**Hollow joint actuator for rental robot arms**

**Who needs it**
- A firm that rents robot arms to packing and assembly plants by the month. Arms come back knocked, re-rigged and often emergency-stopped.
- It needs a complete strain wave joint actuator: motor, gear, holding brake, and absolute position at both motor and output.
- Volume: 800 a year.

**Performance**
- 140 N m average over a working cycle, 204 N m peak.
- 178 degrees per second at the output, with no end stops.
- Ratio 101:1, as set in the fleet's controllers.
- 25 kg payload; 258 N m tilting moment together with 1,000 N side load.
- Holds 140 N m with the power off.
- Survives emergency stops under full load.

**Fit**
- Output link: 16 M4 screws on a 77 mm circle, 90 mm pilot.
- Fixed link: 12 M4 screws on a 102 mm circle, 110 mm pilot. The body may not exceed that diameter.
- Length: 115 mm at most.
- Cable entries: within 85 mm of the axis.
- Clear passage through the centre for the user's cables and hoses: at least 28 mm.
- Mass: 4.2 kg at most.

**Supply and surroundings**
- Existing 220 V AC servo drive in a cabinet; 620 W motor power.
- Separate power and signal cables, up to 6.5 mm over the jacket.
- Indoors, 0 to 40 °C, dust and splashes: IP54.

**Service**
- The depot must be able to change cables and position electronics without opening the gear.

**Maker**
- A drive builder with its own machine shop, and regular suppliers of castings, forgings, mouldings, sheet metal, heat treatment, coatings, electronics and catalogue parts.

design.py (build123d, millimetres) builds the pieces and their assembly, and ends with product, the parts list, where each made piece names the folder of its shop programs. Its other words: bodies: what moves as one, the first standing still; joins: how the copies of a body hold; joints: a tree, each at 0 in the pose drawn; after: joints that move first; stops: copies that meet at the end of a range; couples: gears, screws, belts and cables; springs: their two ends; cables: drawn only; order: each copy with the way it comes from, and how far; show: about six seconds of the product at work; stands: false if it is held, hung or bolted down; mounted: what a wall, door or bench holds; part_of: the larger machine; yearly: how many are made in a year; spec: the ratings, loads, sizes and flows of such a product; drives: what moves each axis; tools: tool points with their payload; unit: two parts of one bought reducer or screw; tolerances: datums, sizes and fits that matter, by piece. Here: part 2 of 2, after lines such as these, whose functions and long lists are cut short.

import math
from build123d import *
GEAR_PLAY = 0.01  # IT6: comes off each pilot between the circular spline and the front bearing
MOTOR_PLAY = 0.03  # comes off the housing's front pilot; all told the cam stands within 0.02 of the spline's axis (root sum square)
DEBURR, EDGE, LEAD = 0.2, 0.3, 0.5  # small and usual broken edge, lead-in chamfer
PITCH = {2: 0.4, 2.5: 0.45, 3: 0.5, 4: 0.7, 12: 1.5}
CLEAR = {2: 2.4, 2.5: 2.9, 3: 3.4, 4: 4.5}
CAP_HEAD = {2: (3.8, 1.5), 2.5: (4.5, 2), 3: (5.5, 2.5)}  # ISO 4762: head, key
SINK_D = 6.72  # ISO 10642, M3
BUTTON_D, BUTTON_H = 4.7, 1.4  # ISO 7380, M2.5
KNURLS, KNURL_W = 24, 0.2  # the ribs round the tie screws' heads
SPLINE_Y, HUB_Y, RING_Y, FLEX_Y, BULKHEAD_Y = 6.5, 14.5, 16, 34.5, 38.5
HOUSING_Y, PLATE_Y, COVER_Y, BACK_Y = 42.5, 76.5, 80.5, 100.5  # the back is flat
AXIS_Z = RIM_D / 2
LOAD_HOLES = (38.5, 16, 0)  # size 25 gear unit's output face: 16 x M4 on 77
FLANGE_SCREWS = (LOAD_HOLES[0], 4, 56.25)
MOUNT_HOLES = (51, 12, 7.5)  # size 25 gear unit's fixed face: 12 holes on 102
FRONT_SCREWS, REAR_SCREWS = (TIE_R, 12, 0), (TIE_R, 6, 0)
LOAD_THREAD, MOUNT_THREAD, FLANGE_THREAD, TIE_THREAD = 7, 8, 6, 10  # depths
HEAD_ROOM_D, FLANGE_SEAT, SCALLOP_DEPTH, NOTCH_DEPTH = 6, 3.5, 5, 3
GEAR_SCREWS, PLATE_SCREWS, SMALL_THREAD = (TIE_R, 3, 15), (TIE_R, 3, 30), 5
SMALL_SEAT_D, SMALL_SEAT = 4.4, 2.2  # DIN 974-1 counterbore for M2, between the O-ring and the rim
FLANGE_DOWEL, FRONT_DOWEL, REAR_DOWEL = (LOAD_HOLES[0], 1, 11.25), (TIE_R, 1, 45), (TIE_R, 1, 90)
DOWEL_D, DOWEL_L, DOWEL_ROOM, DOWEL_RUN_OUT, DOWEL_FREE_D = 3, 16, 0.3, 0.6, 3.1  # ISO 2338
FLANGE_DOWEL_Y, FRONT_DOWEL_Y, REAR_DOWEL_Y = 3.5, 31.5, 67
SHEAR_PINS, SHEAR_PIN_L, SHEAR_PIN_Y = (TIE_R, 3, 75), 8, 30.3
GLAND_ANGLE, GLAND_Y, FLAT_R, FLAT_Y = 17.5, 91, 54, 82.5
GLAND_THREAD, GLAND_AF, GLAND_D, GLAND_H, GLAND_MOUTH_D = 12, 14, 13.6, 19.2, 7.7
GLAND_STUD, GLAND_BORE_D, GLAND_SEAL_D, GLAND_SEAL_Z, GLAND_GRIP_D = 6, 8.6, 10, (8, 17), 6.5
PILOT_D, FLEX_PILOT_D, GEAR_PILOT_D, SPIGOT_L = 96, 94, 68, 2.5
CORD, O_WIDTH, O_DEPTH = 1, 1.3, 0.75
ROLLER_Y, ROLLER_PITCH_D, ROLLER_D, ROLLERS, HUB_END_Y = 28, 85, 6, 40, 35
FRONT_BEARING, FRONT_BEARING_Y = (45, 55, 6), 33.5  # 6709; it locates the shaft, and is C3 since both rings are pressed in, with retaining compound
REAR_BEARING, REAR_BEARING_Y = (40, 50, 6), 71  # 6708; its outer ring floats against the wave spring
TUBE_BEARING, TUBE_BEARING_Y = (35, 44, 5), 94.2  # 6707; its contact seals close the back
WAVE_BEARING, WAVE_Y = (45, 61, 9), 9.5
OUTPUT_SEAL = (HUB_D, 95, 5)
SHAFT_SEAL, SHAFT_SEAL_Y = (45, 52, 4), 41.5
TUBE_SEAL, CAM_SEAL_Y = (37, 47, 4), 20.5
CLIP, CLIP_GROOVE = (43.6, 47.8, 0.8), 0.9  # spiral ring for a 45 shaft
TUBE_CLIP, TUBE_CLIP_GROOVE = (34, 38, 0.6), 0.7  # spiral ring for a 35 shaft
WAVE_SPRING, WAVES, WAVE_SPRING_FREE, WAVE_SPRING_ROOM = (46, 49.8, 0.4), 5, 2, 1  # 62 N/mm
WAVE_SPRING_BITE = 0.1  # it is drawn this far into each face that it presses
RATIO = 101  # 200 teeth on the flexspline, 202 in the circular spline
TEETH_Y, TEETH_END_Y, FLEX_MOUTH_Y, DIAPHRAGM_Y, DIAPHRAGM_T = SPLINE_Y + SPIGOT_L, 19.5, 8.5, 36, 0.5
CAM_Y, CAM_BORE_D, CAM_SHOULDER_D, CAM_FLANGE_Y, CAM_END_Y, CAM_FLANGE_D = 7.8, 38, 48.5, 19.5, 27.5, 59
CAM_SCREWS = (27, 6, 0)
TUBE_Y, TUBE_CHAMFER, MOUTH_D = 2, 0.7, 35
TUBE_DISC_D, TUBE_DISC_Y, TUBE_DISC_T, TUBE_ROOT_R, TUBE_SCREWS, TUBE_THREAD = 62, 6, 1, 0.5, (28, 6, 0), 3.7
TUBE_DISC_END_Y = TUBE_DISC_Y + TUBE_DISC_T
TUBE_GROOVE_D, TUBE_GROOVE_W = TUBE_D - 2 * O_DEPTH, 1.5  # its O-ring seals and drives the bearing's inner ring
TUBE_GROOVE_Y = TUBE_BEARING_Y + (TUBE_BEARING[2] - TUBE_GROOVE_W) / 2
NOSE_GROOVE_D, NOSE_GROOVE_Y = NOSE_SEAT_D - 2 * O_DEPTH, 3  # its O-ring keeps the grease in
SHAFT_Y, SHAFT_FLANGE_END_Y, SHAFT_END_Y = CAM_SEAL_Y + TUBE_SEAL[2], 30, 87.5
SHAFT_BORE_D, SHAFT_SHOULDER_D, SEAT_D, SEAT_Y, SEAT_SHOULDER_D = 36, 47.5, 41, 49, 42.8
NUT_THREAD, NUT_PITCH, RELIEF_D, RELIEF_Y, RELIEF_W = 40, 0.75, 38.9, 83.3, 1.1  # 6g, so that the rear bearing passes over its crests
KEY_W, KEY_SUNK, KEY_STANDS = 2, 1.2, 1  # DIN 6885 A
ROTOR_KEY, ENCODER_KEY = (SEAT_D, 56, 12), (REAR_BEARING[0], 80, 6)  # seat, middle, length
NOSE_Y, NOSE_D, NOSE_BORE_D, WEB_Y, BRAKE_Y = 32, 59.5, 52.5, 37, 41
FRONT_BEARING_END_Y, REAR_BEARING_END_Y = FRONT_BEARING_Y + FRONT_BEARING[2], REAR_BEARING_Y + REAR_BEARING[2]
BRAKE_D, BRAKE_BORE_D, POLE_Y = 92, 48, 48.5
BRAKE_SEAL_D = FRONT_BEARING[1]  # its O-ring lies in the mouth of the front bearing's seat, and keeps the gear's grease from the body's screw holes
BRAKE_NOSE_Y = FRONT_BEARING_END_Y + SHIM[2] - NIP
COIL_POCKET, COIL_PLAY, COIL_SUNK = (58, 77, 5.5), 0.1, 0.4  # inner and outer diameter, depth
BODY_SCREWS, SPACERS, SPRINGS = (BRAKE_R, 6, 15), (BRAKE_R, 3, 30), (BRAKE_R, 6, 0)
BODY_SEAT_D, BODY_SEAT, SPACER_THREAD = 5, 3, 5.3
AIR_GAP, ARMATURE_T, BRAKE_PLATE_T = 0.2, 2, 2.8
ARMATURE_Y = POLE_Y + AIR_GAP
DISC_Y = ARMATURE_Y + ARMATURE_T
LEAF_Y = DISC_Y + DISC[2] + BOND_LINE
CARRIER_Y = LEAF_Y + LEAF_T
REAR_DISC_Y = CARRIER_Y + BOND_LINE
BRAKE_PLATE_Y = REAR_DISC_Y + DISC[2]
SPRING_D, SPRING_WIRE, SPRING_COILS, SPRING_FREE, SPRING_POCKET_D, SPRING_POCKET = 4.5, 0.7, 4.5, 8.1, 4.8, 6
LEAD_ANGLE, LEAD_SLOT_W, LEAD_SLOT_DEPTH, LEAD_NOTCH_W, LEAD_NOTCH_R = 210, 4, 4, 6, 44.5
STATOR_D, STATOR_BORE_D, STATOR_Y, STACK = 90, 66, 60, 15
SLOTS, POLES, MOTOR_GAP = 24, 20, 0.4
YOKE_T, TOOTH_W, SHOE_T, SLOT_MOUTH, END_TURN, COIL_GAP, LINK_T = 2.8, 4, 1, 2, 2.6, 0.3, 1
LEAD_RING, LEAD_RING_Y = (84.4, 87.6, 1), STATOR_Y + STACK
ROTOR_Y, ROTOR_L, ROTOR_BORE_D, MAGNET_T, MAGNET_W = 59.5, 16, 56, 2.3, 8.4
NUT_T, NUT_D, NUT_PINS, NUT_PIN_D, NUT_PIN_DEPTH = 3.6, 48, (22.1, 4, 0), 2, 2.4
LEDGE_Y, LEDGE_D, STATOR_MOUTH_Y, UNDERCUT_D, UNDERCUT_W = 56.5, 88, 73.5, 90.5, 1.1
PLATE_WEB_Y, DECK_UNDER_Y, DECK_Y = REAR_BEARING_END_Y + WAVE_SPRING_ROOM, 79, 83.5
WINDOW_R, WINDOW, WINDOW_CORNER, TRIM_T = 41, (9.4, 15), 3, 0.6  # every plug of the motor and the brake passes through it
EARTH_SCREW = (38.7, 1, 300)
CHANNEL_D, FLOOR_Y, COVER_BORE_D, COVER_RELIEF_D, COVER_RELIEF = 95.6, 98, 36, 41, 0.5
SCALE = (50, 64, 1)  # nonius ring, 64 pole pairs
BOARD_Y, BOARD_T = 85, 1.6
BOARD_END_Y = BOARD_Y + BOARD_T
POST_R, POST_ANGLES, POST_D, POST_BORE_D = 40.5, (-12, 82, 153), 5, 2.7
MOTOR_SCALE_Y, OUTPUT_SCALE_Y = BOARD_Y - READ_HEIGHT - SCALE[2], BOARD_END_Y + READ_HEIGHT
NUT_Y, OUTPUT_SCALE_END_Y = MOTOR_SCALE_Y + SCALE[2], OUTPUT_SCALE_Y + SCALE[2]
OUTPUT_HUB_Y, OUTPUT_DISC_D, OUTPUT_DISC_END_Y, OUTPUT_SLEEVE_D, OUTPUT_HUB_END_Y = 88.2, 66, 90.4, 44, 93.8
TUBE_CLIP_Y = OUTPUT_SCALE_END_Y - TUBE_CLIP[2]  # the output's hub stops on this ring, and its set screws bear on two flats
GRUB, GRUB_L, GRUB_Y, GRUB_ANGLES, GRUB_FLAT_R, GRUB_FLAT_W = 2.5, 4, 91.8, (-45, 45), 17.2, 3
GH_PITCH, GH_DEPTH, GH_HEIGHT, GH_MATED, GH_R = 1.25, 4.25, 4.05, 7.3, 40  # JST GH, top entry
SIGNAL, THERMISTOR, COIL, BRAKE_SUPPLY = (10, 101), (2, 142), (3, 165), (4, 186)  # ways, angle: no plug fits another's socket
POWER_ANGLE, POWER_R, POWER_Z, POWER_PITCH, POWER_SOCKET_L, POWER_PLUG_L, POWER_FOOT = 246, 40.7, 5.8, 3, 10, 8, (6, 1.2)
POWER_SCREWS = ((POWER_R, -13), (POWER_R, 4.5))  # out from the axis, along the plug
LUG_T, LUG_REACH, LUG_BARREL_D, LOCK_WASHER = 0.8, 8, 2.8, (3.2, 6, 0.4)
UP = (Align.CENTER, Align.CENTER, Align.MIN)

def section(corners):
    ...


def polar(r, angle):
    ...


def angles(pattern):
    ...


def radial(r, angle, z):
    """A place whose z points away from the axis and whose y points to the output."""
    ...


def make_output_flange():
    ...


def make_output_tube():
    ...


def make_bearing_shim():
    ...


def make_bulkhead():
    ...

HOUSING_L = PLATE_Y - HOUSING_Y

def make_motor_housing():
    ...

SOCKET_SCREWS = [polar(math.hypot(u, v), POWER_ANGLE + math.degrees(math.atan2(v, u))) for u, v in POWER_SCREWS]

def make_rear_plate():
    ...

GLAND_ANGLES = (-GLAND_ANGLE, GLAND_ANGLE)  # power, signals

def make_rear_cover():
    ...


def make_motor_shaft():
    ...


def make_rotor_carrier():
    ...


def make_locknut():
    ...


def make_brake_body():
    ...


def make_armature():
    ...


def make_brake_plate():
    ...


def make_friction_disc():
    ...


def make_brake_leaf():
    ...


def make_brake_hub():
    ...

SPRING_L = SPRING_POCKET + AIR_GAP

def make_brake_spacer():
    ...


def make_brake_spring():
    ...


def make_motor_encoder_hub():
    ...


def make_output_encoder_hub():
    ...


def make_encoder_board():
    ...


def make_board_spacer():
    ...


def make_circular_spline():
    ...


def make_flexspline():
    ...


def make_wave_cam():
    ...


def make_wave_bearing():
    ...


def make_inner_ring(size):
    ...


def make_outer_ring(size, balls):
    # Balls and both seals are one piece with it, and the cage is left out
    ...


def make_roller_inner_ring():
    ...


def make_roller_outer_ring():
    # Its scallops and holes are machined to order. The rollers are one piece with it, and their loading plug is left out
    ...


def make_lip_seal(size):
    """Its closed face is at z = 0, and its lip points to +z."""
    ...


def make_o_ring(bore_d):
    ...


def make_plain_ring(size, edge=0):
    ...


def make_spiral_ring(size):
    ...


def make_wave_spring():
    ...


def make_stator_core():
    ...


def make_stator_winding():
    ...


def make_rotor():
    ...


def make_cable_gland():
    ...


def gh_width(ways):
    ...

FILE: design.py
def make_gh_socket(ways):
    """It stands on z = 0, open to +z, with its contacts along y; one corner of the mouth is keyed."""
    with BuildPart() as socket:
        Box(GH_DEPTH, gh_width(ways), GH_HEIGHT, align=UP)
        with Locations((0, 0, 1)):
            Box(GH_DEPTH - 1, gh_width(ways) - 2, GH_HEIGHT, align=UP, mode=Mode.SUBTRACT)
        with Locations((GH_DEPTH / 2, gh_width(ways) / 2 - 1, 0)):
            Box(3 * LEAD, LEAD, GH_HEIGHT, align=(Align.MAX, Align.MAX, Align.MIN))
    return socket.part


def make_gh_plug(ways):
    with BuildPart() as plug:
        with Locations((0, 0, 1)):
            Box(GH_DEPTH - 1, gh_width(ways) - 2, GH_MATED - 1, align=UP)
        add(make_gh_socket(ways), mode=Mode.SUBTRACT)
    return plug.part


POWER_W, POWER_H = 3 * POWER_PITCH + 0.6, POWER_PITCH + 0.6
POWER_WAYS = (-POWER_PITCH, 0, POWER_PITCH)


def power_prongs():
    """Two square prongs, and a round one that keys the plug."""
    with BuildSketch(Plane.XZ) as prongs:
        with Locations([(x, POWER_Z) for x in POWER_WAYS[:-1]]):
            Rectangle(POWER_PITCH - 0.6, POWER_PITCH - 0.6)
        with Locations((POWER_WAYS[-1], POWER_Z)):
            Circle(POWER_PITCH / 2 - 0.3)
    return prongs.sketch


def make_power_socket():
    """Its foot stands on z = 0, and its mouth is at y = 0, open to +y."""
    # Housing and screw-down foot are one block, and the latch is left out
    ears = [v for _, v in POWER_SCREWS]
    with BuildPart() as socket:
        with BuildSketch():
            with Locations((0, sum(ears) / 2)):
                SlotCenterToCenter(ears[1] - ears[0], POWER_FOOT[0], rotation=90)
            with Locations([(0, v) for v in ears]):
                Circle(CLEAR[2.5] / 2, mode=Mode.SUBTRACT)
        extrude(amount=POWER_FOOT[1])
        Box(POWER_W, POWER_SOCKET_L, POWER_Z + POWER_H / 2, align=(Align.CENTER, Align.MAX, Align.MIN))
        extrude(power_prongs(), POWER_SOCKET_L / 2, dir=(0, -1, 0), mode=Mode.SUBTRACT)
    return socket.part


def make_power_plug():
    with BuildPart() as plug:
        with Locations((0, 0, POWER_Z)):
            Box(POWER_W, POWER_PLUG_L, POWER_H, align=(Align.CENTER, Align.MIN, Align.CENTER))
        extrude(power_prongs(), POWER_SOCKET_L / 2, dir=(0, -1, 0))
    return plug.part


def make_earth_lug():
    with BuildPart() as lug:
        Cylinder(3, LUG_T, align=UP)
        Box(LUG_BARREL_D - 1, LUG_REACH, LUG_T, align=(Align.CENTER, Align.MIN, Align.MIN))
        with Locations((0, LUG_REACH, LUG_BARREL_D / 2 + 0.1)):
            Cylinder(LUG_BARREL_D / 2, LUG_REACH / 2, rotation=(90, 0, 0), align=UP)
        Hole(3.2 / 2)
    return lug.part


def make_edge_trim():
    web, (across, along) = DECK_Y - DECK_UNDER_Y, WINDOW
    with BuildPart() as trim:
        for z, height, out in ((0, TRIM_T, TRIM_T), (TRIM_T, web, 0), (TRIM_T + web, TRIM_T, TRIM_T)):
            with BuildSketch(Plane.XY.offset(z)):
                RectangleRounded(across + 2 * out, along + 2 * out, WINDOW_CORNER + out)
                RectangleRounded(across - 2 * TRIM_T, along - 2 * TRIM_T, WINDOW_CORNER - TRIM_T, mode=Mode.SUBTRACT)
            extrude(amount=height)
    return trim.part


def key_socket(z, across, depth):
    with BuildSketch(Plane.XY.offset(z - depth)) as socket:
        RegularPolygon(across / 2, 6, major_radius=False)
    return socket.sketch


def make_cap_screw(size, length, knurled=False):
    head, key = CAP_HEAD[size]
    corners = [(0, -length), (size, -length, 0.12 * size), (size, 0), (head, 0), (head, size, 0.09 * size), (0, size)]
    with BuildPart() as screw:
        revolve(Pos(0, 0, -length) * section(corners), Axis.Z)
        extrude(key_socket(size, key, 0.55 * size), size, mode=Mode.SUBTRACT)
        if knurled:
            with PolarLocations(head / 2, KNURLS, 180 / KNURLS):
                Box(KNURL_W / math.sqrt(2), KNURL_W / math.sqrt(2), size, rotation=(0, 0, 45), align=UP, mode=Mode.SUBTRACT)
    return screw.part


def make_button_screw(length):
    with BuildPart() as screw:
        revolve(Pos(0, 0, -length) * section([(0, 0), (2.5, 0, EDGE), (2.5, length), (0, length)]), Axis.Z)
        with BuildSketch(Plane.XZ):
            with BuildLine():
                dome = RadiusArc((BUTTON_D / 2, DEBURR), (BUTTON_D / 5, BUTTON_H), -BUTTON_D / 2)
                Polyline(dome @ 1, (0, BUTTON_H), (0, 0), (BUTTON_D / 2, 0), dome @ 0)
            make_face()
        revolve(axis=Axis.Z)
        extrude(key_socket(BUTTON_H, 1.5, 0.8), 1, mode=Mode.SUBTRACT)
    return screw.part


def make_sunk_screw(length):
    corners = [(0, -length), (3, -length, EDGE), (3, (3 - SINK_D) / 2), (SINK_D, 0), (0, 0)]
    with BuildPart() as screw:
        revolve(Pos(0, 0, -length) * section(corners), Axis.Z)
        extrude(key_socket(0, 2, 1.3), 2, mode=Mode.SUBTRACT)
    return screw.part


def make_set_screw():
    with BuildPart() as screw:
        revolve(Pos(0, 0, -GRUB_L) * section([(0, 0), (GRUB, 0, EDGE), (GRUB, GRUB_L), (0, GRUB_L)]), Axis.Z)
        extrude(key_socket(0, 1.3, 1.5), 2, mode=Mode.SUBTRACT)
    return screw.part


def make_dowel(length=DOWEL_L):
    with BuildPart() as dowel:
        Cylinder(DOWEL_D / 2, length, align=UP)
        chamfer(dowel.edges().filter_by(GeomType.CIRCLE), EDGE)
    return dowel.part


def make_key(length):
    with BuildPart() as key:
        with BuildSketch():
            SlotOverall(length, KEY_W, rotation=90)
        extrude(amount=KEY_W)
    return key.part


# ---- Placing

AXIS = Plane(origin=(0, 0, AXIS_Z), x_dir=(0, 0, 1), z_dir=(0, 1, 0)).location
FLIP = Rot(180, 0, 0)


def at(y, r=0, angle=0):
    return AXIS * Rot(0, 0, angle) * Pos(r, 0, y)


def round_about(pattern, y):
    return [at(y, pattern[0], a) for a in angles(pattern)]


def on_board(socket):
    return at(BOARD_END_Y, GH_R, socket[1])


def in_keyseat(key):
    return AXIS * radial(key[0] / 2 - KEY_SUNK, 0, key[1])


GLANDS = [AXIS * radial(FLAT_R, a, GLAND_Y) for a in GLAND_ANGLES]
POWER_PLACE = at(DECK_Y, POWER_R, POWER_ANGLE)
LUG_PLACE = at(DECK_Y, EARTH_SCREW[0], EARTH_SCREW[2]) * Rot(0, 0, 180)
DOWELS = round_about(FLANGE_DOWEL, FLANGE_DOWEL_Y) + round_about(FRONT_DOWEL, FRONT_DOWEL_Y) + round_about(REAR_DOWEL, REAR_DOWEL_Y)
O_RING_YS = (FLEX_Y - O_DEPTH / 2, BULKHEAD_Y - O_DEPTH / 2, HOUSING_Y + O_DEPTH / 2, PLATE_Y - O_DEPTH / 2, COVER_Y + O_DEPTH / 2)

if __name__ == "__main__":
    tie_screw = make_cap_screw(3, 30, knurled=True)
    dowel, spiral_ring, scale_ring, set_screw = make_dowel(), make_spiral_ring(CLIP), make_plain_ring(SCALE, DEBURR), make_set_screw()
    coil = make_plain_ring((COIL_POCKET[0] + 2 * COIL_PLAY, COIL_POCKET[1] - 2 * COIL_PLAY, COIL_POCKET[2] - COIL_SUNK))
    gland_seal = make_plain_ring((GLAND_GRIP_D, GLAND_SEAL_D, GLAND_SEAL_Z[1] - GLAND_SEAL_Z[0]))
    assembly = Compound(children=[
        at(RING_Y) * make_roller_outer_ring(),  # Roller bearing outer-1
        at(HUB_Y) * make_roller_inner_ring(),  # Roller bearing inner-1
        at(FRONT_BEARING_END_Y) * make_bearing_shim(),  # Bearing shim-1
        at(NOSE_Y) * make_bulkhead(),  # Bulkhead-1
        at(HOUSING_Y) * make_motor_housing(),  # Motor housing-1
        at(REAR_BEARING_Y) * make_rear_plate(),  # Rear plate-1
        at(COVER_Y) * make_rear_cover(),  # Rear cover-1
        at(0) * make_output_flange(),  # Output flange-1
        at(TUBE_Y) * make_output_tube(),  # Output tube-1
        at(SPLINE_Y) * make_circular_spline(),  # Circular spline-1
        at(FLEX_MOUTH_Y) * make_flexspline(),  # Flexspline-1
        at(WAVE_Y) * make_wave_bearing(),  # Wave bearing-1
        at(CAM_Y) * make_wave_cam(),  # Wave cam-1
        at(SHAFT_Y) * make_motor_shaft(),  # Motor shaft-1
        in_keyseat(ROTOR_KEY) * make_key(ROTOR_KEY[2]),  # Key-1
        in_keyseat(ENCODER_KEY) * make_key(ENCODER_KEY[2]),  # Encoder key-1
        at(CARRIER_Y) * make_rotor_carrier(),  # Rotor carrier-1
        at(NUT_Y) * make_locknut(),  # Locknut-1
        at(ROTOR_Y) * make_rotor(),  # Rotor-1
        at(STATOR_Y) * make_stator_core(),  # Stator core-1
        at(STATOR_Y - END_TURN) * make_stator_winding(),  # Stator winding-1
        at(LEAD_RING_Y) * make_plain_ring(LEAD_RING),  # Stator lead ring-1
        at(BRAKE_NOSE_Y) * make_brake_body(),  # Brake body-1
        at(POLE_Y - COIL_POCKET[2]) * coil,  # Brake coil-1
        at(ARMATURE_Y) * make_armature(),  # Armature-1
        *[at(y) * make_friction_disc() for y in (DISC_Y, REAR_DISC_Y)],  # Friction disc
        at(LEAF_Y) * make_brake_leaf(),  # Brake leaf-1
        at(SEAT_Y) * make_brake_hub(),  # Brake hub-1
        at(BRAKE_PLATE_Y) * make_brake_plate(),  # Brake plate-1
        *[place * make_brake_spacer() for place in round_about(SPACERS, POLE_Y)],  # Brake spacer
        *[place * make_brake_spring() for place in round_about(SPRINGS, POLE_Y - SPRING_POCKET)],  # Brake spring
        at(FRONT_BEARING_Y) * make_inner_ring(FRONT_BEARING),  # Front bearing inner-1
        at(FRONT_BEARING_Y) * make_outer_ring(FRONT_BEARING, 24),  # Front bearing outer-1
        at(REAR_BEARING_Y) * make_inner_ring(REAR_BEARING),  # Rear bearing inner-1
        at(REAR_BEARING_Y) * make_outer_ring(REAR_BEARING, 22),  # Rear bearing outer-1
        at(TUBE_BEARING_Y) * make_inner_ring(TUBE_BEARING),  # Tube bearing inner-1
        at(TUBE_BEARING_Y) * make_outer_ring(TUBE_BEARING, 20),  # Tube bearing outer-1
        at(PLATE_WEB_Y - WAVE_SPRING_ROOM - WAVE_SPRING_BITE) * make_wave_spring(),  # Wave spring-1
        *[at(y) * spiral_ring for y in (WAVE_Y - CLIP[2], FRONT_BEARING_END_Y)],  # Retaining ring
        at(TUBE_CLIP_Y) * make_spiral_ring(TUBE_CLIP),  # Tube ring-1
        at(RING_Y) * make_lip_seal(OUTPUT_SEAL),  # Output seal-1
        at(SHAFT_SEAL_Y + SHAFT_SEAL[2]) * FLIP * make_lip_seal(SHAFT_SEAL),  # Shaft seal-1
        at(SHAFT_Y) * FLIP * make_lip_seal(TUBE_SEAL),  # Tube seal-1
        *[at(y) * make_o_ring(PILOT_D) for y in O_RING_YS],  # Housing O-ring
        *[at(y + O_DEPTH / 2) * make_o_ring(GEAR_PILOT_D) for y in (HUB_Y, SPLINE_Y)],  # Gear O-ring
        at(BRAKE_Y - O_DEPTH / 2) * make_o_ring(BRAKE_SEAL_D),  # Brake O-ring-1
        at(CAM_END_Y - O_DEPTH / 2) * make_o_ring(TUBE_SEAL[1]),  # Cam O-ring-1
        at(TUBE_GROOVE_Y + TUBE_GROOVE_W / 2) * make_o_ring(TUBE_GROOVE_D),  # Tube O-ring-1
        at(NOSE_GROOVE_Y + TUBE_GROOVE_W / 2) * make_o_ring(NOSE_GROOVE_D),  # Flange O-ring-1
        at(REAR_BEARING_END_Y) * make_motor_encoder_hub(),  # Motor encoder hub-1
        at(OUTPUT_HUB_Y) * make_output_encoder_hub(),  # Output encoder hub-1
        *[at(y) * scale_ring for y in (MOTOR_SCALE_Y, OUTPUT_SCALE_Y)],  # Encoder ring
        at(BOARD_Y) * make_encoder_board(),  # Encoder board-1
        *[at(DECK_Y, POST_R, a) * make_board_spacer() for a in POST_ANGLES],  # Board spacer
        on_board(SIGNAL) * make_gh_socket(SIGNAL[0]),  # Signal socket-1
        on_board(SIGNAL) * make_gh_plug(SIGNAL[0]),  # Signal plug-1
        on_board(THERMISTOR) * make_gh_socket(THERMISTOR[0]),  # Thermistor socket-1
        on_board(THERMISTOR) * make_gh_plug(THERMISTOR[0]),  # Thermistor plug-1
        on_board(COIL) * make_gh_socket(COIL[0]),  # Coil socket-1
        on_board(COIL) * make_gh_plug(COIL[0]),  # Coil plug-1
        on_board(BRAKE_SUPPLY) * make_gh_socket(BRAKE_SUPPLY[0]),  # Brake supply socket-1
        on_board(BRAKE_SUPPLY) * make_gh_plug(BRAKE_SUPPLY[0]),  # Brake supply plug-1
        POWER_PLACE * make_power_socket(),  # Power socket-1
        POWER_PLACE * make_power_plug(),  # Power plug-1
        LUG_PLACE * make_earth_lug(),  # Earth lug-1
        at(DECK_UNDER_Y - TRIM_T, WINDOW_R, LEAD_ANGLE) * make_edge_trim(),  # Edge trim-1
        *[place * make_cable_gland() for place in GLANDS],  # Cable gland
        *[place * Pos(0, 0, GLAND_SEAL_Z[0]) * gland_seal for place in GLANDS],  # Gland seal
        *[place * FLIP * tie_screw for place in round_about(FRONT_SCREWS, RING_Y + SCALLOP_DEPTH)],  # Front screw
        *[place * tie_screw for place in round_about(REAR_SCREWS, BACK_Y - NOTCH_DEPTH)],  # Cover screw
        *[place * FLIP * make_cap_screw(3, 16) for place in round_about(FLANGE_SCREWS, FLANGE_SEAT)],  # Flange screw
        *[place * make_button_screw(4) for place in round_about(TUBE_SCREWS, TUBE_DISC_END_Y)],  # Tube screw
        *[place * make_cap_screw(2, 10) for place in round_about(GEAR_SCREWS, HOUSING_Y - SMALL_SEAT)],  # Gear screw
        *[place * make_cap_screw(2.5, 8) for place in round_about(BODY_SCREWS, POLE_Y - BODY_SEAT)],  # Brake body screw
        *[place * make_sunk_screw(12) for place in round_about(SPACERS, BRAKE_PLATE_Y + BRAKE_PLATE_T)],  # Brake plate screw
        *[place * make_button_screw(8) for place in round_about(CAM_SCREWS, SHAFT_FLANGE_END_Y)],  # Cam screw
        *[place * make_cap_screw(2, 6) for place in round_about(PLATE_SCREWS, COVER_Y - SMALL_SEAT)],  # Plate screw
        *[at(BOARD_END_Y, POST_R, a) * make_cap_screw(2.5, 6) for a in POST_ANGLES],  # Board screw
        *[AXIS * Pos(*xy, DECK_Y + POWER_FOOT[1]) * make_cap_screw(2.5, 5) for xy in SOCKET_SCREWS],  # Socket screw
        LUG_PLACE * Pos(0, 0, LUG_T) * make_plain_ring(LOCK_WASHER),  # Lock washer-1
        LUG_PLACE * Pos(0, 0, LUG_T + LOCK_WASHER[2]) * make_cap_screw(3, 5),  # Earth screw-1
        *[AXIS * radial(GRUB_FLAT_R + GRUB_L, a, GRUB_Y) * set_screw for a in GRUB_ANGLES],  # Set screw
        *[place * dowel for place in DOWELS],  # Dowel
        *[place * make_dowel(SHEAR_PIN_L) for place in round_about(SHEAR_PINS, SHEAR_PIN_Y)],  # Shear pin
    ])


# ---- Leads

def way(place, x=0, y=0, z=0, heading=(0, 0, 1)):
    """A point of a lead and its heading, both given in a place's own axes."""
    start = (place * Pos(x, y, z)).position
    ahead = (place * Pos(Vector(x, y, z) + Vector(heading).normalized())).position
    return ["frame", [round(v, 2) for v in start], [round(v, 3) for v in ahead - start]]


def lead(d, colour, *points):
    return {"d": d, "finish": f"{colour} plastic", "through": list(points)}


def in_channel(r, angle, y, turn=1):
    """A point of a lead that runs round the axis; turn is 1 if its angle rises."""
    return way(at(y, r, angle), heading=(0, turn, 0))


def at_contact(socket, k, out):
    """Where a lead leaves (out is 1) or enters (-1) the top of a plug on the board."""
    return way(on_board(socket), 0, (k - (socket[0] - 1) / 2) * GH_PITCH, GH_MATED, (0, 0, out))


def contact_angle(socket, k):
    return socket[1] + math.degrees((k - (socket[0] - 1) / 2) * GH_PITCH / GH_R)


def into_gland(k, turn, across, along):
    """The bend from the channel into a gland; across and along are the core's place in its cable."""
    return [in_channel(BEND_R + across, GLAND_ANGLES[k] - turn * BEND_ANGLE, GLAND_Y + along, turn),
            *[way(GLANDS[k], turn * across, -along, z) for z in (-GLAND_STUD, 0)]]


WINDOW_PLACE = at(0, 0, LEAD_ANGLE)
LEAD_RING_R, LEAD_RING_END_Y = (LEAD_RING[0] + LEAD_RING[1]) / 4, LEAD_RING_Y + LEAD_RING[2]
TOP_Y, ARCH = FLOOR_Y - 1.1, 4.5  # the leads that arch over the board's plugs: their top, and the angle that the bend takes
BEND_R, BEND_ANGLE, SWING_R, INNER_LANE_R, OUTER_LANE_R = 40, 13, 44, 37, 46.3
PHASES = ("brown", "black", "grey")


def phase_lead(k):
    side = 5 - 1.6 * k
    return lead(1.5, PHASES[k], way(WINDOW_PLACE, LEAD_RING_R, side, LEAD_RING_END_Y), way(WINDOW_PLACE, LEAD_RING_R - 1, side, DECK_Y + TRIM_T),
                way(POWER_PLACE, POWER_WAYS[k], -POWER_SOCKET_L, POWER_Z, (0, 1, 0)))


def brake_lead(k, side, colour):
    y, tunnel_r, window_r = POLE_Y - LEAD_SLOT_DEPTH + 1.2, STATOR_D / 2 + 0.7, WINDOW_R + 3.4
    return lead(1, colour, way(WINDOW_PLACE, COIL_POCKET[1] / 2 - COIL_PLAY, side, y, (1, 0, 0)), way(WINDOW_PLACE, tunnel_r - 4, side, y, (1, 0, 0)),
                way(WINDOW_PLACE, tunnel_r, side, y + 4), way(WINDOW_PLACE, tunnel_r, side, STATOR_MOUTH_Y),
                way(WINDOW_PLACE, window_r, side, DECK_UNDER_Y - TRIM_T), way(WINDOW_PLACE, window_r, side, GLAND_Y),
                in_channel(SWING_R + side, BRAKE_SUPPLY[1] + 8, TOP_Y, -1), in_channel(GH_R + side, contact_angle(COIL, k) + ARCH, TOP_Y, -1), at_contact(COIL, k, -1))


def thermistor_lead(k):
    side = -4 + k
    return lead(0.8, "white", way(WINDOW_PLACE, LEAD_RING_R, side, LEAD_RING_END_Y), way(WINDOW_PLACE, LEAD_RING_R, side, BOARD_END_Y),
                in_channel(OUTER_LANE_R, BRAKE_SUPPLY[1] + 4, GLAND_Y + 2 + k, -1), in_channel(OUTER_LANE_R, COIL[1], GLAND_Y + 3 + k, -1),
                in_channel(GH_R + 1 - k, contact_angle(THERMISTOR, k) + ARCH, TOP_Y, -1), at_contact(THERMISTOR, k, -1))


def phase_core(k):
    across = POWER_WAYS[k] * 0.55
    return lead(1.5, PHASES[k], way(POWER_PLACE, POWER_WAYS[k], POWER_PLUG_L, POWER_Z, (0, 1, 0)), in_channel(POWER_R + across, POWER_ANGLE + 30, TOP_Y - 2),
                in_channel(SWING_R + across, EARTH_SCREW[2], TOP_Y - 2), *into_gland(0, 1, across, 0))


def earth_core():
    height = LUG_BARREL_D / 2 + 0.1
    return lead(1.5, "green", way(LUG_PLACE, 0, LUG_REACH, height, (0, 1, 0)), way(at(DECK_Y + 5, 43, EARTH_SCREW[2] - 18), heading=(1, 0, 1)),
                in_channel(OUTER_LANE_R, EARTH_SCREW[2] - 11, GLAND_Y + 0.5), *into_gland(0, 1, 0, -1.6))


def brake_core(k, across, colour):
    return lead(1, colour, at_contact(BRAKE_SUPPLY, k, 1), in_channel(GH_R + across, contact_angle(BRAKE_SUPPLY, k) + ARCH, TOP_Y),
                *[in_channel(INNER_LANE_R + across, a, TOP_Y) for a in range(LEAD_ANGLE + 15, EARTH_SCREW[2] + 1, 25)], *into_gland(0, 1, across, 1.4))


def signal_core(k):
    across, along = (k % 5 - 2) * 0.8, (k // 5 - 0.5) * 0.8
    return lead(0.8, "black", at_contact(SIGNAL, k, 1), in_channel(GH_R + across, contact_angle(SIGNAL, k) - ARCH, TOP_Y + along, -1),
                in_channel(SWING_R + across, SIGNAL[1] - 40, TOP_Y - 2 + along, -1), *into_gland(1, -1, across, along))


def tapped_threads(size, pattern, z, depth):
    places = [polar(pattern[0], a) for a in angles(pattern)]
    return [{"male": False, "d": size, "pitch": PITCH[size], "from": [*xy, z], "to": [*xy, z + depth]} for xy in places]


def names(piece, count, first=1):
    return [f"{piece}-{k}" for k in range(first, first + count)]


def put(copies, side, travel=110):
    return {"put": copies if isinstance(copies, list) else [copies], "from": side, "travel": travel}


def outward(angle):
    x, y = polar(1, angle)
    return [round(y, 4), 0, round(x, 4)]


def pilot(d, z, size):
    return {"at": [d / 2, 0, z], "size": size}


def made(name, material, finish, **more):
    return {name: {"folder": name.lower().replace(" ", "_"), "material": material, "finish": finish, **more}}


def bought(name, what, finish="steel", **more):
    return {name: {"bought": what, "finish": finish, **more}}


FRONT, REAR, CENTRE = [0, -1, 0], [0, 1, 0], [0, 0, AXIS_Z]
BLACK_STEEL, BLACK_ANODISED = "blackened steel", "black anodised"
GEAR_SET = f"strain wave reducer component set, hat type, size 25, ratio {RATIO - 1}, 140 N m"
OUTPUT_BEARING = "crossed roller bearing for a size 25 hat gear, 68 x 110 x 20.5, with mounting holes, C 21.8 kN, C0 35.8 kN"
STATOR = f"frameless servo motor stator {STATOR_D} x {STACK}, 220 V 620 W, 0.44 N m/A, 6.6 A peak, with thermistor"
GLAND = "cable gland M12x1.5, nickel-plated brass, 14 across flats, for 3 to 6.5 mm, with its own face seal"
POWER_PAIR = "keyed latching connector, 3-way, 3 mm pitch, 600 V 8.5 A"
BOARD_PLUGS = ("Signal", "Thermistor", "Coil", "Brake supply")

product = {
    "name": "Hollow-shaft strain wave joint actuator, frame 110, 101:1",
    "yearly": 800,
    "pieces": {
        **made("Bearing shim", "mild steel S235", BLACK_STEEL),
        **made("Bulkhead", "aluminium 7075-T6", "aluminium"),
        **made("Motor housing", "aluminium 6061-T6", BLACK_ANODISED),
        **made("Rear plate", "aluminium 6061-T6", BLACK_ANODISED),
        **made("Rear cover", "aluminium 6061-T6", BLACK_ANODISED),
        **made("Output flange", "steel C45", BLACK_STEEL),
        **made("Output tube", "alloy steel 42CrMo4", BLACK_STEEL),
        **made("Motor shaft", "alloy steel 42CrMo4", BLACK_STEEL, threads=[
            {"male": True, "d": NUT_THREAD, "pitch": NUT_PITCH, "from": [0, 0, SHAFT_END_Y - SHAFT_Y], "to": [0, 0, RELIEF_Y + RELIEF_W - SHAFT_Y]}]),
        **made("Rotor carrier", "steel C45", BLACK_STEEL),
        **made("Locknut", "steel C45", BLACK_STEEL, threads=[{"male": False, "d": NUT_THREAD, "pitch": NUT_PITCH, "from": [0, 0, 0], "to": [0, 0, NUT_T]}]),
        **made("Brake body", "mild steel S235", BLACK_STEEL),
        **made("Armature", "mild steel S235", BLACK_STEEL),
        **made("Friction disc", "phenolic laminate", "#6b4a2b plastic"),  # resin-bonded friction sheet, friction 0.35
        **made("Brake leaf", "spring steel", "steel"),
        **made("Brake hub", "steel C45", BLACK_STEEL),
        **made("Brake plate", "mild steel S235", BLACK_STEEL),
        **made("Brake spacer", "stainless steel 303", "stainless steel"),
        **made("Brake spring", "spring steel", "steel"),
        **made("Motor encoder hub", "aluminium 6061-T6", "aluminium"),
        **made("Output encoder hub", "aluminium 6061-T6", "aluminium"),
        **made("Encoder board", "FR4", "green"),
        **made("Board spacer", "brass C360", "brass"),
        **bought("Circular spline", GEAR_SET, "#55565a paint", grams=160),
        **bought("Flexspline", GEAR_SET, grams=135),
        **bought("Wave bearing", GEAR_SET, grams=55),
        **bought("Wave cam", GEAR_SET, grams=110, threads=tapped_threads(2.5, CAM_SCREWS, CAM_END_Y - CAM_Y, CAM_FLANGE_Y - CAM_END_Y)),
        **bought("Stator core", STATOR, "grey paint", grams=195),
        **bought("Stator winding", STATOR, "copper", grams=160),
        **bought("Stator lead ring", STATOR, "green plastic", grams=1),
        **bought("Rotor", f"frameless servo motor rotor, {POLES} poles, 2.9 N m peak, 3000 rpm", "nickel", grams=100),
        **bought("Brake coil", "potted solenoid coil 24 V 20 W to pull in, held at 10 V 3.5 W", "copper", grams=50),

        **bought("Roller bearing inner", OUTPUT_BEARING, BLACK_STEEL, material="bearing steel 100Cr6", grams=265, threads=[
            *tapped_threads(4, LOAD_HOLES, 0, LOAD_THREAD), *tapped_threads(3, FLANGE_SCREWS, 0, FLANGE_THREAD)]),
        **bought("Roller bearing outer", OUTPUT_BEARING, BLACK_STEEL, material="bearing steel 100Cr6", grams=460, threads=[
            *tapped_threads(4, MOUNT_HOLES, 0, MOUNT_THREAD), *tapped_threads(2, GEAR_SCREWS, FLEX_Y - RING_Y, -SMALL_THREAD)]),
        **bought("Front bearing inner", "ball bearing 6709-2RS C3, 45 x 55 x 6", grams=10),
        **bought("Front bearing outer", "ball bearing 6709-2RS C3, 45 x 55 x 6", grams=15),
        **bought("Rear bearing inner", "ball bearing 6708-2RS, 40 x 50 x 6", grams=9),
        **bought("Rear bearing outer", "ball bearing 6708-2RS, 40 x 50 x 6", grams=14),
        **bought("Tube bearing inner", "ball bearing 6707-2RS, 35 x 44 x 5", grams=6),
        **bought("Tube bearing outer", "ball bearing 6707-2RS, 35 x 44 x 5", grams=9),
        **bought("Wave spring", f"wave spring washer for a 50 bearing bore, {WAVES} waves, {WAVE_SPRING_FREE} free, 60 N at {WAVE_SPRING_ROOM}",
                 material="spring steel", flexible=True, grams=0.9),
        **bought("Retaining ring", "spiral retaining ring for a 45 shaft", material="spring steel", flexible=True, grams=2),
        **bought("Tube ring", "spiral retaining ring for a 35 shaft", material="spring steel", flexible=True, grams=1),
        **bought("Output seal", "rotary shaft lip seal 85 x 95 x 5, NBR", "black rubber", material="rubber NBR", grams=10),
        **bought("Shaft seal", "rotary shaft lip seal 45 x 52 x 4, FKM", "black rubber", material="rubber FKM", grams=4),
        **bought("Tube seal", "rotary shaft lip seal 37 x 47 x 4, FKM", "black rubber", material="rubber FKM", grams=4),
        **bought("Housing O-ring", f"ORING {PILOT_D}x{CORD}", "black rubber", material="rubber NBR"),
        **bought("Gear O-ring", f"ORING {GEAR_PILOT_D}x{CORD}", "black rubber", material="rubber NBR"),
        **bought("Brake O-ring", f"ORING {BRAKE_SEAL_D}x{CORD}", "black rubber", material="rubber FKM"),
        **bought("Cam O-ring", f"ORING {TUBE_SEAL[1]}x{CORD}", "black rubber", material="rubber NBR"),
        **bought("Tube O-ring", f"ORING {TUBE_GROOVE_D}x{CORD}", "black rubber", material="rubber NBR"),
        **bought("Flange O-ring", f"ORING {NOSE_GROOVE_D}x{CORD}", "black rubber", material="rubber NBR"),
        **bought("Encoder ring", "magnetic nonius scale 64 x 50 x 1, 64 pole pairs", "#3b2f2a plastic", grams=6),
        **bought("Signal socket", f"JST GH connector, top entry, {SIGNAL[0]}-way", "ivory plastic", grams=0.5),
        **bought("Signal plug", f"JST GH connector, top entry, {SIGNAL[0]}-way", "white plastic", grams=0.3),
        **bought("Thermistor socket", f"JST GH connector, top entry, {THERMISTOR[0]}-way", "ivory plastic", grams=0.2),
        **bought("Thermistor plug", f"JST GH connector, top entry, {THERMISTOR[0]}-way", "white plastic", grams=0.1),
        **bought("Coil socket", f"JST GH connector, top entry, {COIL[0]}-way", "ivory plastic", grams=0.2),
        **bought("Coil plug", f"JST GH connector, top entry, {COIL[0]}-way", "white plastic", grams=0.1),
        **bought("Brake supply socket", f"JST GH connector, top entry, {BRAKE_SUPPLY[0]}-way", "ivory plastic", grams=0.3),
        **bought("Brake supply plug", f"JST GH connector, top entry, {BRAKE_SUPPLY[0]}-way", "white plastic", grams=0.1),
        **bought("Power socket", POWER_PAIR, "black plastic", grams=2),
        **bought("Power plug", POWER_PAIR, "black plastic", grams=1.5),
        **bought("Earth lug", "crimp ring terminal M3 for the earth wire", "tin", material="copper", grams=0.5),
        **bought("Edge trim", "edge trim for a 4.5 panel, cut to length", "black rubber", material="rubber silicone", grams=0.3),
        **bought("Lock washer", "serrated lock washer DIN 6798 A 3.2", material="spring steel", grams=0.06),
        **bought("Cable gland", GLAND, "chrome", material="brass CW617N", grams=13, threads=[
            {"male": True, "d": GLAND_THREAD, "pitch": PITCH[GLAND_THREAD], "from": [0, 0, 0], "to": [0, 0, -GLAND_STUD]}]),
        **bought("Gland seal", GLAND, "black rubber", material="rubber NBR", grams=0.5),
        **bought("Front screw", "ISO4762 M3x30", BLACK_STEEL),
        **bought("Cover screw", "ISO4762 M3x30", BLACK_STEEL),
        **bought("Flange screw", "ISO4762 M3x16", BLACK_STEEL),
        **bought("Tube screw", "ISO7380 M2.5x4", BLACK_STEEL),
        **bought("Gear screw", "ISO4762 M2x10", BLACK_STEEL),
        **bought("Brake body screw", "ISO4762 M2.5x8", BLACK_STEEL),
        **bought("Brake plate screw", "ISO10642 M3x12", BLACK_STEEL),
        **bought("Cam screw", "ISO7380 M2.5x8", BLACK_STEEL),
        **bought("Plate screw", "ISO4762 M2x6", BLACK_STEEL),
        **bought("Board screw", "ISO4762 M2.5x6"),
        **bought("Socket screw", "ISO4762 M2.5x5"),
        **bought("Earth screw", "ISO4762 M3x5"),
        **bought("Set screw", f"ISO4026 M{GRUB}x{GRUB_L}", BLACK_STEEL),
        **bought("Dowel", f"ISO2338 {DOWEL_D}x{DOWEL_L}"),
        **bought("Shear pin", f"hardened dowel pin ISO 8734, {DOWEL_D} x {SHEAR_PIN_L}", material="bearing steel 100Cr6", grams=0.4),
        **bought("Key", f"parallel key DIN 6885 A {KEY_W} x {KEY_W} x {ROTOR_KEY[2]}", material="steel C45", grams=0.4),
        **bought("Encoder key", f"parallel key DIN 6885 A {KEY_W} x {KEY_W} x {ENCODER_KEY[2]}", material="steel C45", grams=0.2),
    },
    "bodies": {
        "frame": ["Roller bearing outer-1"],
        "output": ["Output flange-1", "Output tube-1", "Circular spline-1", "Roller bearing inner-1", "Tube bearing inner-1", "Tube ring-1",
                   "Output encoder hub-1", "Encoder ring-2", "Dowel-1", "Tube O-ring-1", "Flange O-ring-1", *names("Gear O-ring", 2),
                   *names("Flange screw", FLANGE_SCREWS[1]), *names("Tube screw", TUBE_SCREWS[1]), *names("Set screw", 2)],
        # The linings turn with the rotor. The leaf's arms give 7 N/mm along the axis, so the linings follow their wear, and hardly drag once the brake lets go
        "rotor": ["Motor shaft-1", "Wave cam-1", "Wave bearing-1", "Key-1", "Encoder key-1", "Rotor carrier-1", "Rotor-1", "Locknut-1", "Brake hub-1",
                  "Brake leaf-1", "Front bearing inner-1", "Rear bearing inner-1", "Tube seal-1", "Cam O-ring-1", "Motor encoder hub-1", "Encoder ring-1",
                  *names("Friction disc", 2), *names("Retaining ring", 2), *names("Cam screw", CAM_SCREWS[1])],
        "armature": ["Armature-1"],
    },
    "joins": [
        ["Front bearing inner-1", "Motor shaft-1", "press"],
        ["Front bearing outer-1", "Bulkhead-1", "press"],
        ["Rear bearing inner-1", "Motor shaft-1", "press"],
        ["Wave cam-1", "Motor shaft-1", "press"],
        ["Output seal-1", "Roller bearing outer-1", "press"],
        ["Shaft seal-1", "Brake body-1", "press"],
        ["Tube seal-1", "Wave cam-1", "press"],
        ["Dowel-1", "Roller bearing inner-1", "press"],
        *[[dowel, "Motor housing-1", "press"] for dowel in names("Dowel", 2, 2)],
        *[[pin, ring, "press"] for pin in names("Shear pin", SHEAR_PINS[1]) for ring in ("Roller bearing outer-1", "Flexspline-1")],
        ["Stator core-1", "Motor housing-1", "press"],
        ["Tube bearing outer-1", "Rear cover-1", "glue"],
        ["Rotor-1", "Rotor carrier-1", "glue"],
        ["Brake coil-1", "Brake body-1", "glue"],
        *[[lining, "Brake leaf-1", "glue"] for lining in names("Friction disc", 2)],
        ["Encoder ring-1", "Motor encoder hub-1", "glue"],
        ["Encoder ring-2", "Output encoder hub-1", "glue"],
        *[[f"{name} socket-1", "Encoder board-1", "solder"] for name in BOARD_PLUGS],
    ],
    "joints": [
        {"name": "output", "type": "hinge", "on": "frame", "moves": "output", "at": [0, ROLLER_Y, AXIS_Z], "axis": REAR,
         "after": {"brake": AIR_GAP}},
        {"name": "rotor", "type": "hinge", "on": "frame", "moves": "rotor", "at": [0, FRONT_BEARING_Y + FRONT_BEARING[2] / 2, AXIS_Z], "axis": REAR},
        {"name": "brake", "type": "slide", "on": "frame", "moves": "armature", "at": [0, ARMATURE_Y, AXIS_Z], "axis": FRONT, "range": [0, AIR_GAP]},
    ],
    "stops": [{"joint": "brake", "at": AIR_GAP, "between": ["Armature-1", "Brake body-1"]},
              {"joint": "brake", "at": 0, "between": ["Armature-1", "Friction disc-1"]}],
    # The wave bearing drives the circular spline through the flexspline, which is held
    "couples": [{"follows": "rotor", "drive": "output", "ratio": RATIO, "between": ["Wave bearing-1", "Circular spline-1"], "unit": True}],
    "springs": [{"copy": copy, "from": way(place)[:2], "to": ["armature", way(place, z=SPRING_L)[1]]}
                for copy, place in zip(names("Brake spring", SPRINGS[1]), round_about(SPRINGS, POLE_Y - SPRING_POCKET))],
    # 1.98 and 2.89 N m at the motor, 101:1 and 70% give 140 and 204 N m; 3000 rpm gives 178 degrees a second.
    # The brake's 113 N on two faces at 34 mm hold 2.7 N m, nearly three times what 140 N m drives back through the gear.
    "drives": [{"joint": "output", "by": ["Stator core-1", "Rotor-1"], "rated": 140, "peak": 204, "speed": 178, "brake": True}],
    "tools": [{"on": "Output flange-1", "at": CENTRE, "payload_kg": 25}],
    # The servo drive and the fuses of all three rails stand in a cabinet.
    # Motor rail: 220 V AC to the drive, 310 V bus, 4.5 A rated and 6.6 A peak; U, V, W (0.75 mm2) by the power gland and plug to the stator.
    # Brake rail: from the drive's brake output, 24 V 0.83 A for 0.3 s and then 10 V 0.35 A, by the power gland to the board's suppressor diode,
    #   and on by the coil's plug and the tunnel behind the stator. At 110 C and 21.6 V the coil still pulls in over 0.35 mm.
    # Earth: from the power gland straight to the lug and its own screw on a bare seat of the rear plate; bare joint faces and threads carry it through the stack.
    # Encoder rail: 5 V 0.2 A and a 3.6 V backup cell from the drive, by the signal gland and plug to the board; both encoders answer on one BiSS-C chain.
    # Thermistor: from the winding to the board, and on by the signal cable to the drive's temperature input.
    # Stop: the cabinet's stop button has the drive slow the motor, then cuts the motor rail and the brake rail, and the springs apply the brake.
    # The cables' jackets end in the glands. Their loose cores run a quarter turn round the cover's channel, so that it lifts 40 mm with all plugs mated.
    "cables": [
        *[phase_lead(k) for k in range(3)], brake_lead(0, 0.6, "red"), brake_lead(2, -0.6, "blue"), thermistor_lead(0), thermistor_lead(1),
        *[phase_core(k) for k in range(3)], earth_core(), brake_core(0, -0.6, "red"), brake_core(3, 0.6, "blue"),
        *[signal_core(k) for k in range(SIGNAL[0])],
        *[lead(GLAND_GRIP_D, "black", way(gland), way(gland, z=GLAND_SEAL_Z[0] + 4)) for gland in GLANDS],
    ],
    "order": [
        {"group": "shaft", "steps": [
            {"put": ["Wave cam-1", "Wave bearing-1"]},
            put("Retaining ring-1", FRONT), put("Tube seal-1", REAR), put("Cam O-ring-1", REAR),
            put("Motor shaft-1", REAR), put(names("Cam screw", CAM_SCREWS[1]), REAR)]},
        {"group": "bulkhead", "steps": [{"put": ["Bulkhead-1"]}, put(["Front bearing outer-1", "Front bearing inner-1"], REAR)]},
        {"group": "magnet", "steps": [{"put": ["Brake body-1"]}, put("Brake coil-1", REAR), put("Shaft seal-1", FRONT)]},
        {"group": "disc", "steps": [{"put": ["Brake leaf-1"]}, put("Friction disc-1", FRONT), put("Friction disc-2", REAR)]},
        {"group": "rotor", "steps": [{"put": ["Rotor carrier-1"]}, put("Rotor-1", REAR)]},
        {"group": "housing", "steps": [
            {"put": ["Motor housing-1"]},
            put(["Stator core-1", "Stator winding-1", "Stator lead ring-1"], REAR),
            put("Dowel-2", FRONT), put("Dowel-3", REAR), put("Housing O-ring-3", FRONT)]},
        {"group": "plate", "steps": [{"put": ["Rear plate-1"]}, put("Edge trim-1", REAR)]},
        {"group": "tube", "steps": [{"put": ["Output tube-1"]}, put("Flange O-ring-1", FRONT)]},
        {"group": "flange", "steps": [{"put": ["Output flange-1"]}, put("@tube", REAR), put(names("Tube screw", TUBE_SCREWS[1]), REAR)]},
        {"group": "motor scale", "steps": [{"put": ["Motor encoder hub-1"]}, put("Encoder ring-1", REAR)]},
        {"group": "output scale", "steps": [{"put": ["Output encoder hub-1"]}, put("Encoder ring-2", FRONT)]},
        {"group": "board", "steps": [{"put": ["Encoder board-1"]}, put([f"{name} socket-1" for name in BOARD_PLUGS], REAR)]},
        {"group": "cover", "steps": [
            {"put": ["Rear cover-1"]},
            put(["Tube bearing outer-1", "Tube bearing inner-1"], FRONT),
            *[put([f"Cable gland-{k}", f"Gland seal-{k}"], outward(a), 30) for k, a in enumerate(GLAND_ANGLES, 1)]]},
        {"put": ["Roller bearing outer-1", "Roller bearing inner-1"]},
        put("Output seal-1", FRONT), put("Dowel-1", FRONT), put("Gear O-ring-1", FRONT), put("Circular spline-1", FRONT),
        put("Housing O-ring-1", REAR), put("Flexspline-1", REAR), put(names("Shear pin", SHEAR_PINS[1]), REAR), put("Housing O-ring-2", REAR),
        put("@bulkhead", REAR), put(names("Gear screw", GEAR_SCREWS[1]), REAR),
        # The gear takes 18 g of its maker's grease, which leaves half of its closed room to air; a smear more lies at the shaft seal's lip
        # The shaft goes in tail first, so that the wave generator enters the flexspline's open mouth, turning slowly into mesh
        put("@shaft", FRONT), put("Retaining ring-2", REAR), put("Bearing shim-1", REAR), put("Brake O-ring-1", REAR),
        put("@magnet", REAR), put(names("Brake body screw", BODY_SCREWS[1]), REAR),
        put("Key-1", outward(0), 30), put("Brake hub-1", REAR),
        put(names("Brake spring", SPRINGS[1]), REAR), put(names("Brake spacer", SPACERS[1]), REAR), put("Armature-1", REAR),
        put("@disc", REAR), put("Brake plate-1", REAR), put(names("Brake plate screw", SPACERS[1]), REAR),
        put("@rotor", REAR), put(["Rear bearing outer-1", "Rear bearing inner-1"], REAR), put("Encoder key-1", outward(0), 40),
        put("@housing", REAR), put(names("Front screw", FRONT_SCREWS[1]), FRONT),
        put("Wave spring-1", REAR), put("Housing O-ring-4", REAR),
        put("@plate", REAR), put(names("Plate screw", PLATE_SCREWS[1]), REAR),
        # A tubular key in the slots of the shaft's tail holds it against the locknut's torque, 30 N m
        put("@motor scale", REAR), put("Locknut-1", REAR),
        put("Gear O-ring-2", FRONT), put("@flange", FRONT), put(names("Flange screw", FLANGE_SCREWS[1]), FRONT),
        put(names("Board spacer", 3), REAR), put("@board", REAR), put(names("Board screw", 3), REAR),
        put("Tube ring-1", REAR), put("@output scale", REAR), *[put(copy, outward(a), 40) for copy, a in zip(names("Set screw", 2), GRUB_ANGLES)],
        # The power socket and the coil's and the thermistor's plugs came through the window on their leads
        put("Power socket-1", REAR), put(names("Socket screw", 2), REAR), put(["Thermistor plug-1", "Coil plug-1"], REAR),
        put("Tube O-ring-1", REAR), put("Housing O-ring-5", REAR),
        # The lug and the other plugs hang from the cover, which is held off until they are fitted
        put("Earth lug-1", REAR), put("Lock washer-1", REAR), put("Earth screw-1", REAR),
        put("Power plug-1", outward(POWER_ANGLE + 90), 60), put(["Signal plug-1", "Brake supply plug-1"], REAR),
        put("@cover", REAR), put(names("Cover screw", REAR_SCREWS[1]), REAR),
    ],
    "show": [
        {"move": {"brake": AIR_GAP}, "seconds": 0.3},
        {"move": {"output": 150}, "seconds": 1.4},
        {"move": {"output": -150}, "seconds": 2.7},
        {"move": {"output": 0}, "seconds": 1.4},
        {"move": {"brake": 0}, "seconds": 0.3},
    ],
    # The pilots that centre the cam in the gear
    "tolerances": {
        "Bulkhead": {"features": [pilot(FLEX_PILOT_D - GEAR_PLAY, (WEB_Y + BULKHEAD_Y) / 2 - NOSE_Y, "js6"),
                                  pilot(PILOT_D - MOTOR_PLAY, HOUSING_Y + SPIGOT_L / 2 - NOSE_Y, "js6")]},
        "Motor housing": {"features": [pilot(PILOT_D, z, "JS7") for z in (SPIGOT_L, HOUSING_L - SPIGOT_L)]},
        "Rear plate": {"features": [pilot(PILOT_D, PLATE_Y - SPIGOT_L / 2 - REAR_BEARING_Y, "js6")]},
    },
    "stands": False,
    "mounted": ["Roller bearing outer-1"],
    "part_of": "robot arm",
    "spec": {
        "grams": 3700,
        "volts": 220, "watts": 620, "ip": 54,
        # The links' screws come with the arm: M4, class 12.9, tightened to 6 kN (about 4.3 N m), with hard washers on aluminium
        "mates": [["Roller bearing inner-1", "PCD 77"], ["Roller bearing outer-1", "PCD 102"]],
        "loads": [{"joint": "output", "newton_metres": 204},
                  {"on": "Output flange-1", "newtons": 1000, "way": [0, 0, -1], "at": [0, ROLLER_Y - 258, AXIS_Z]}],  # tilting moment, 258 N m
    },
}
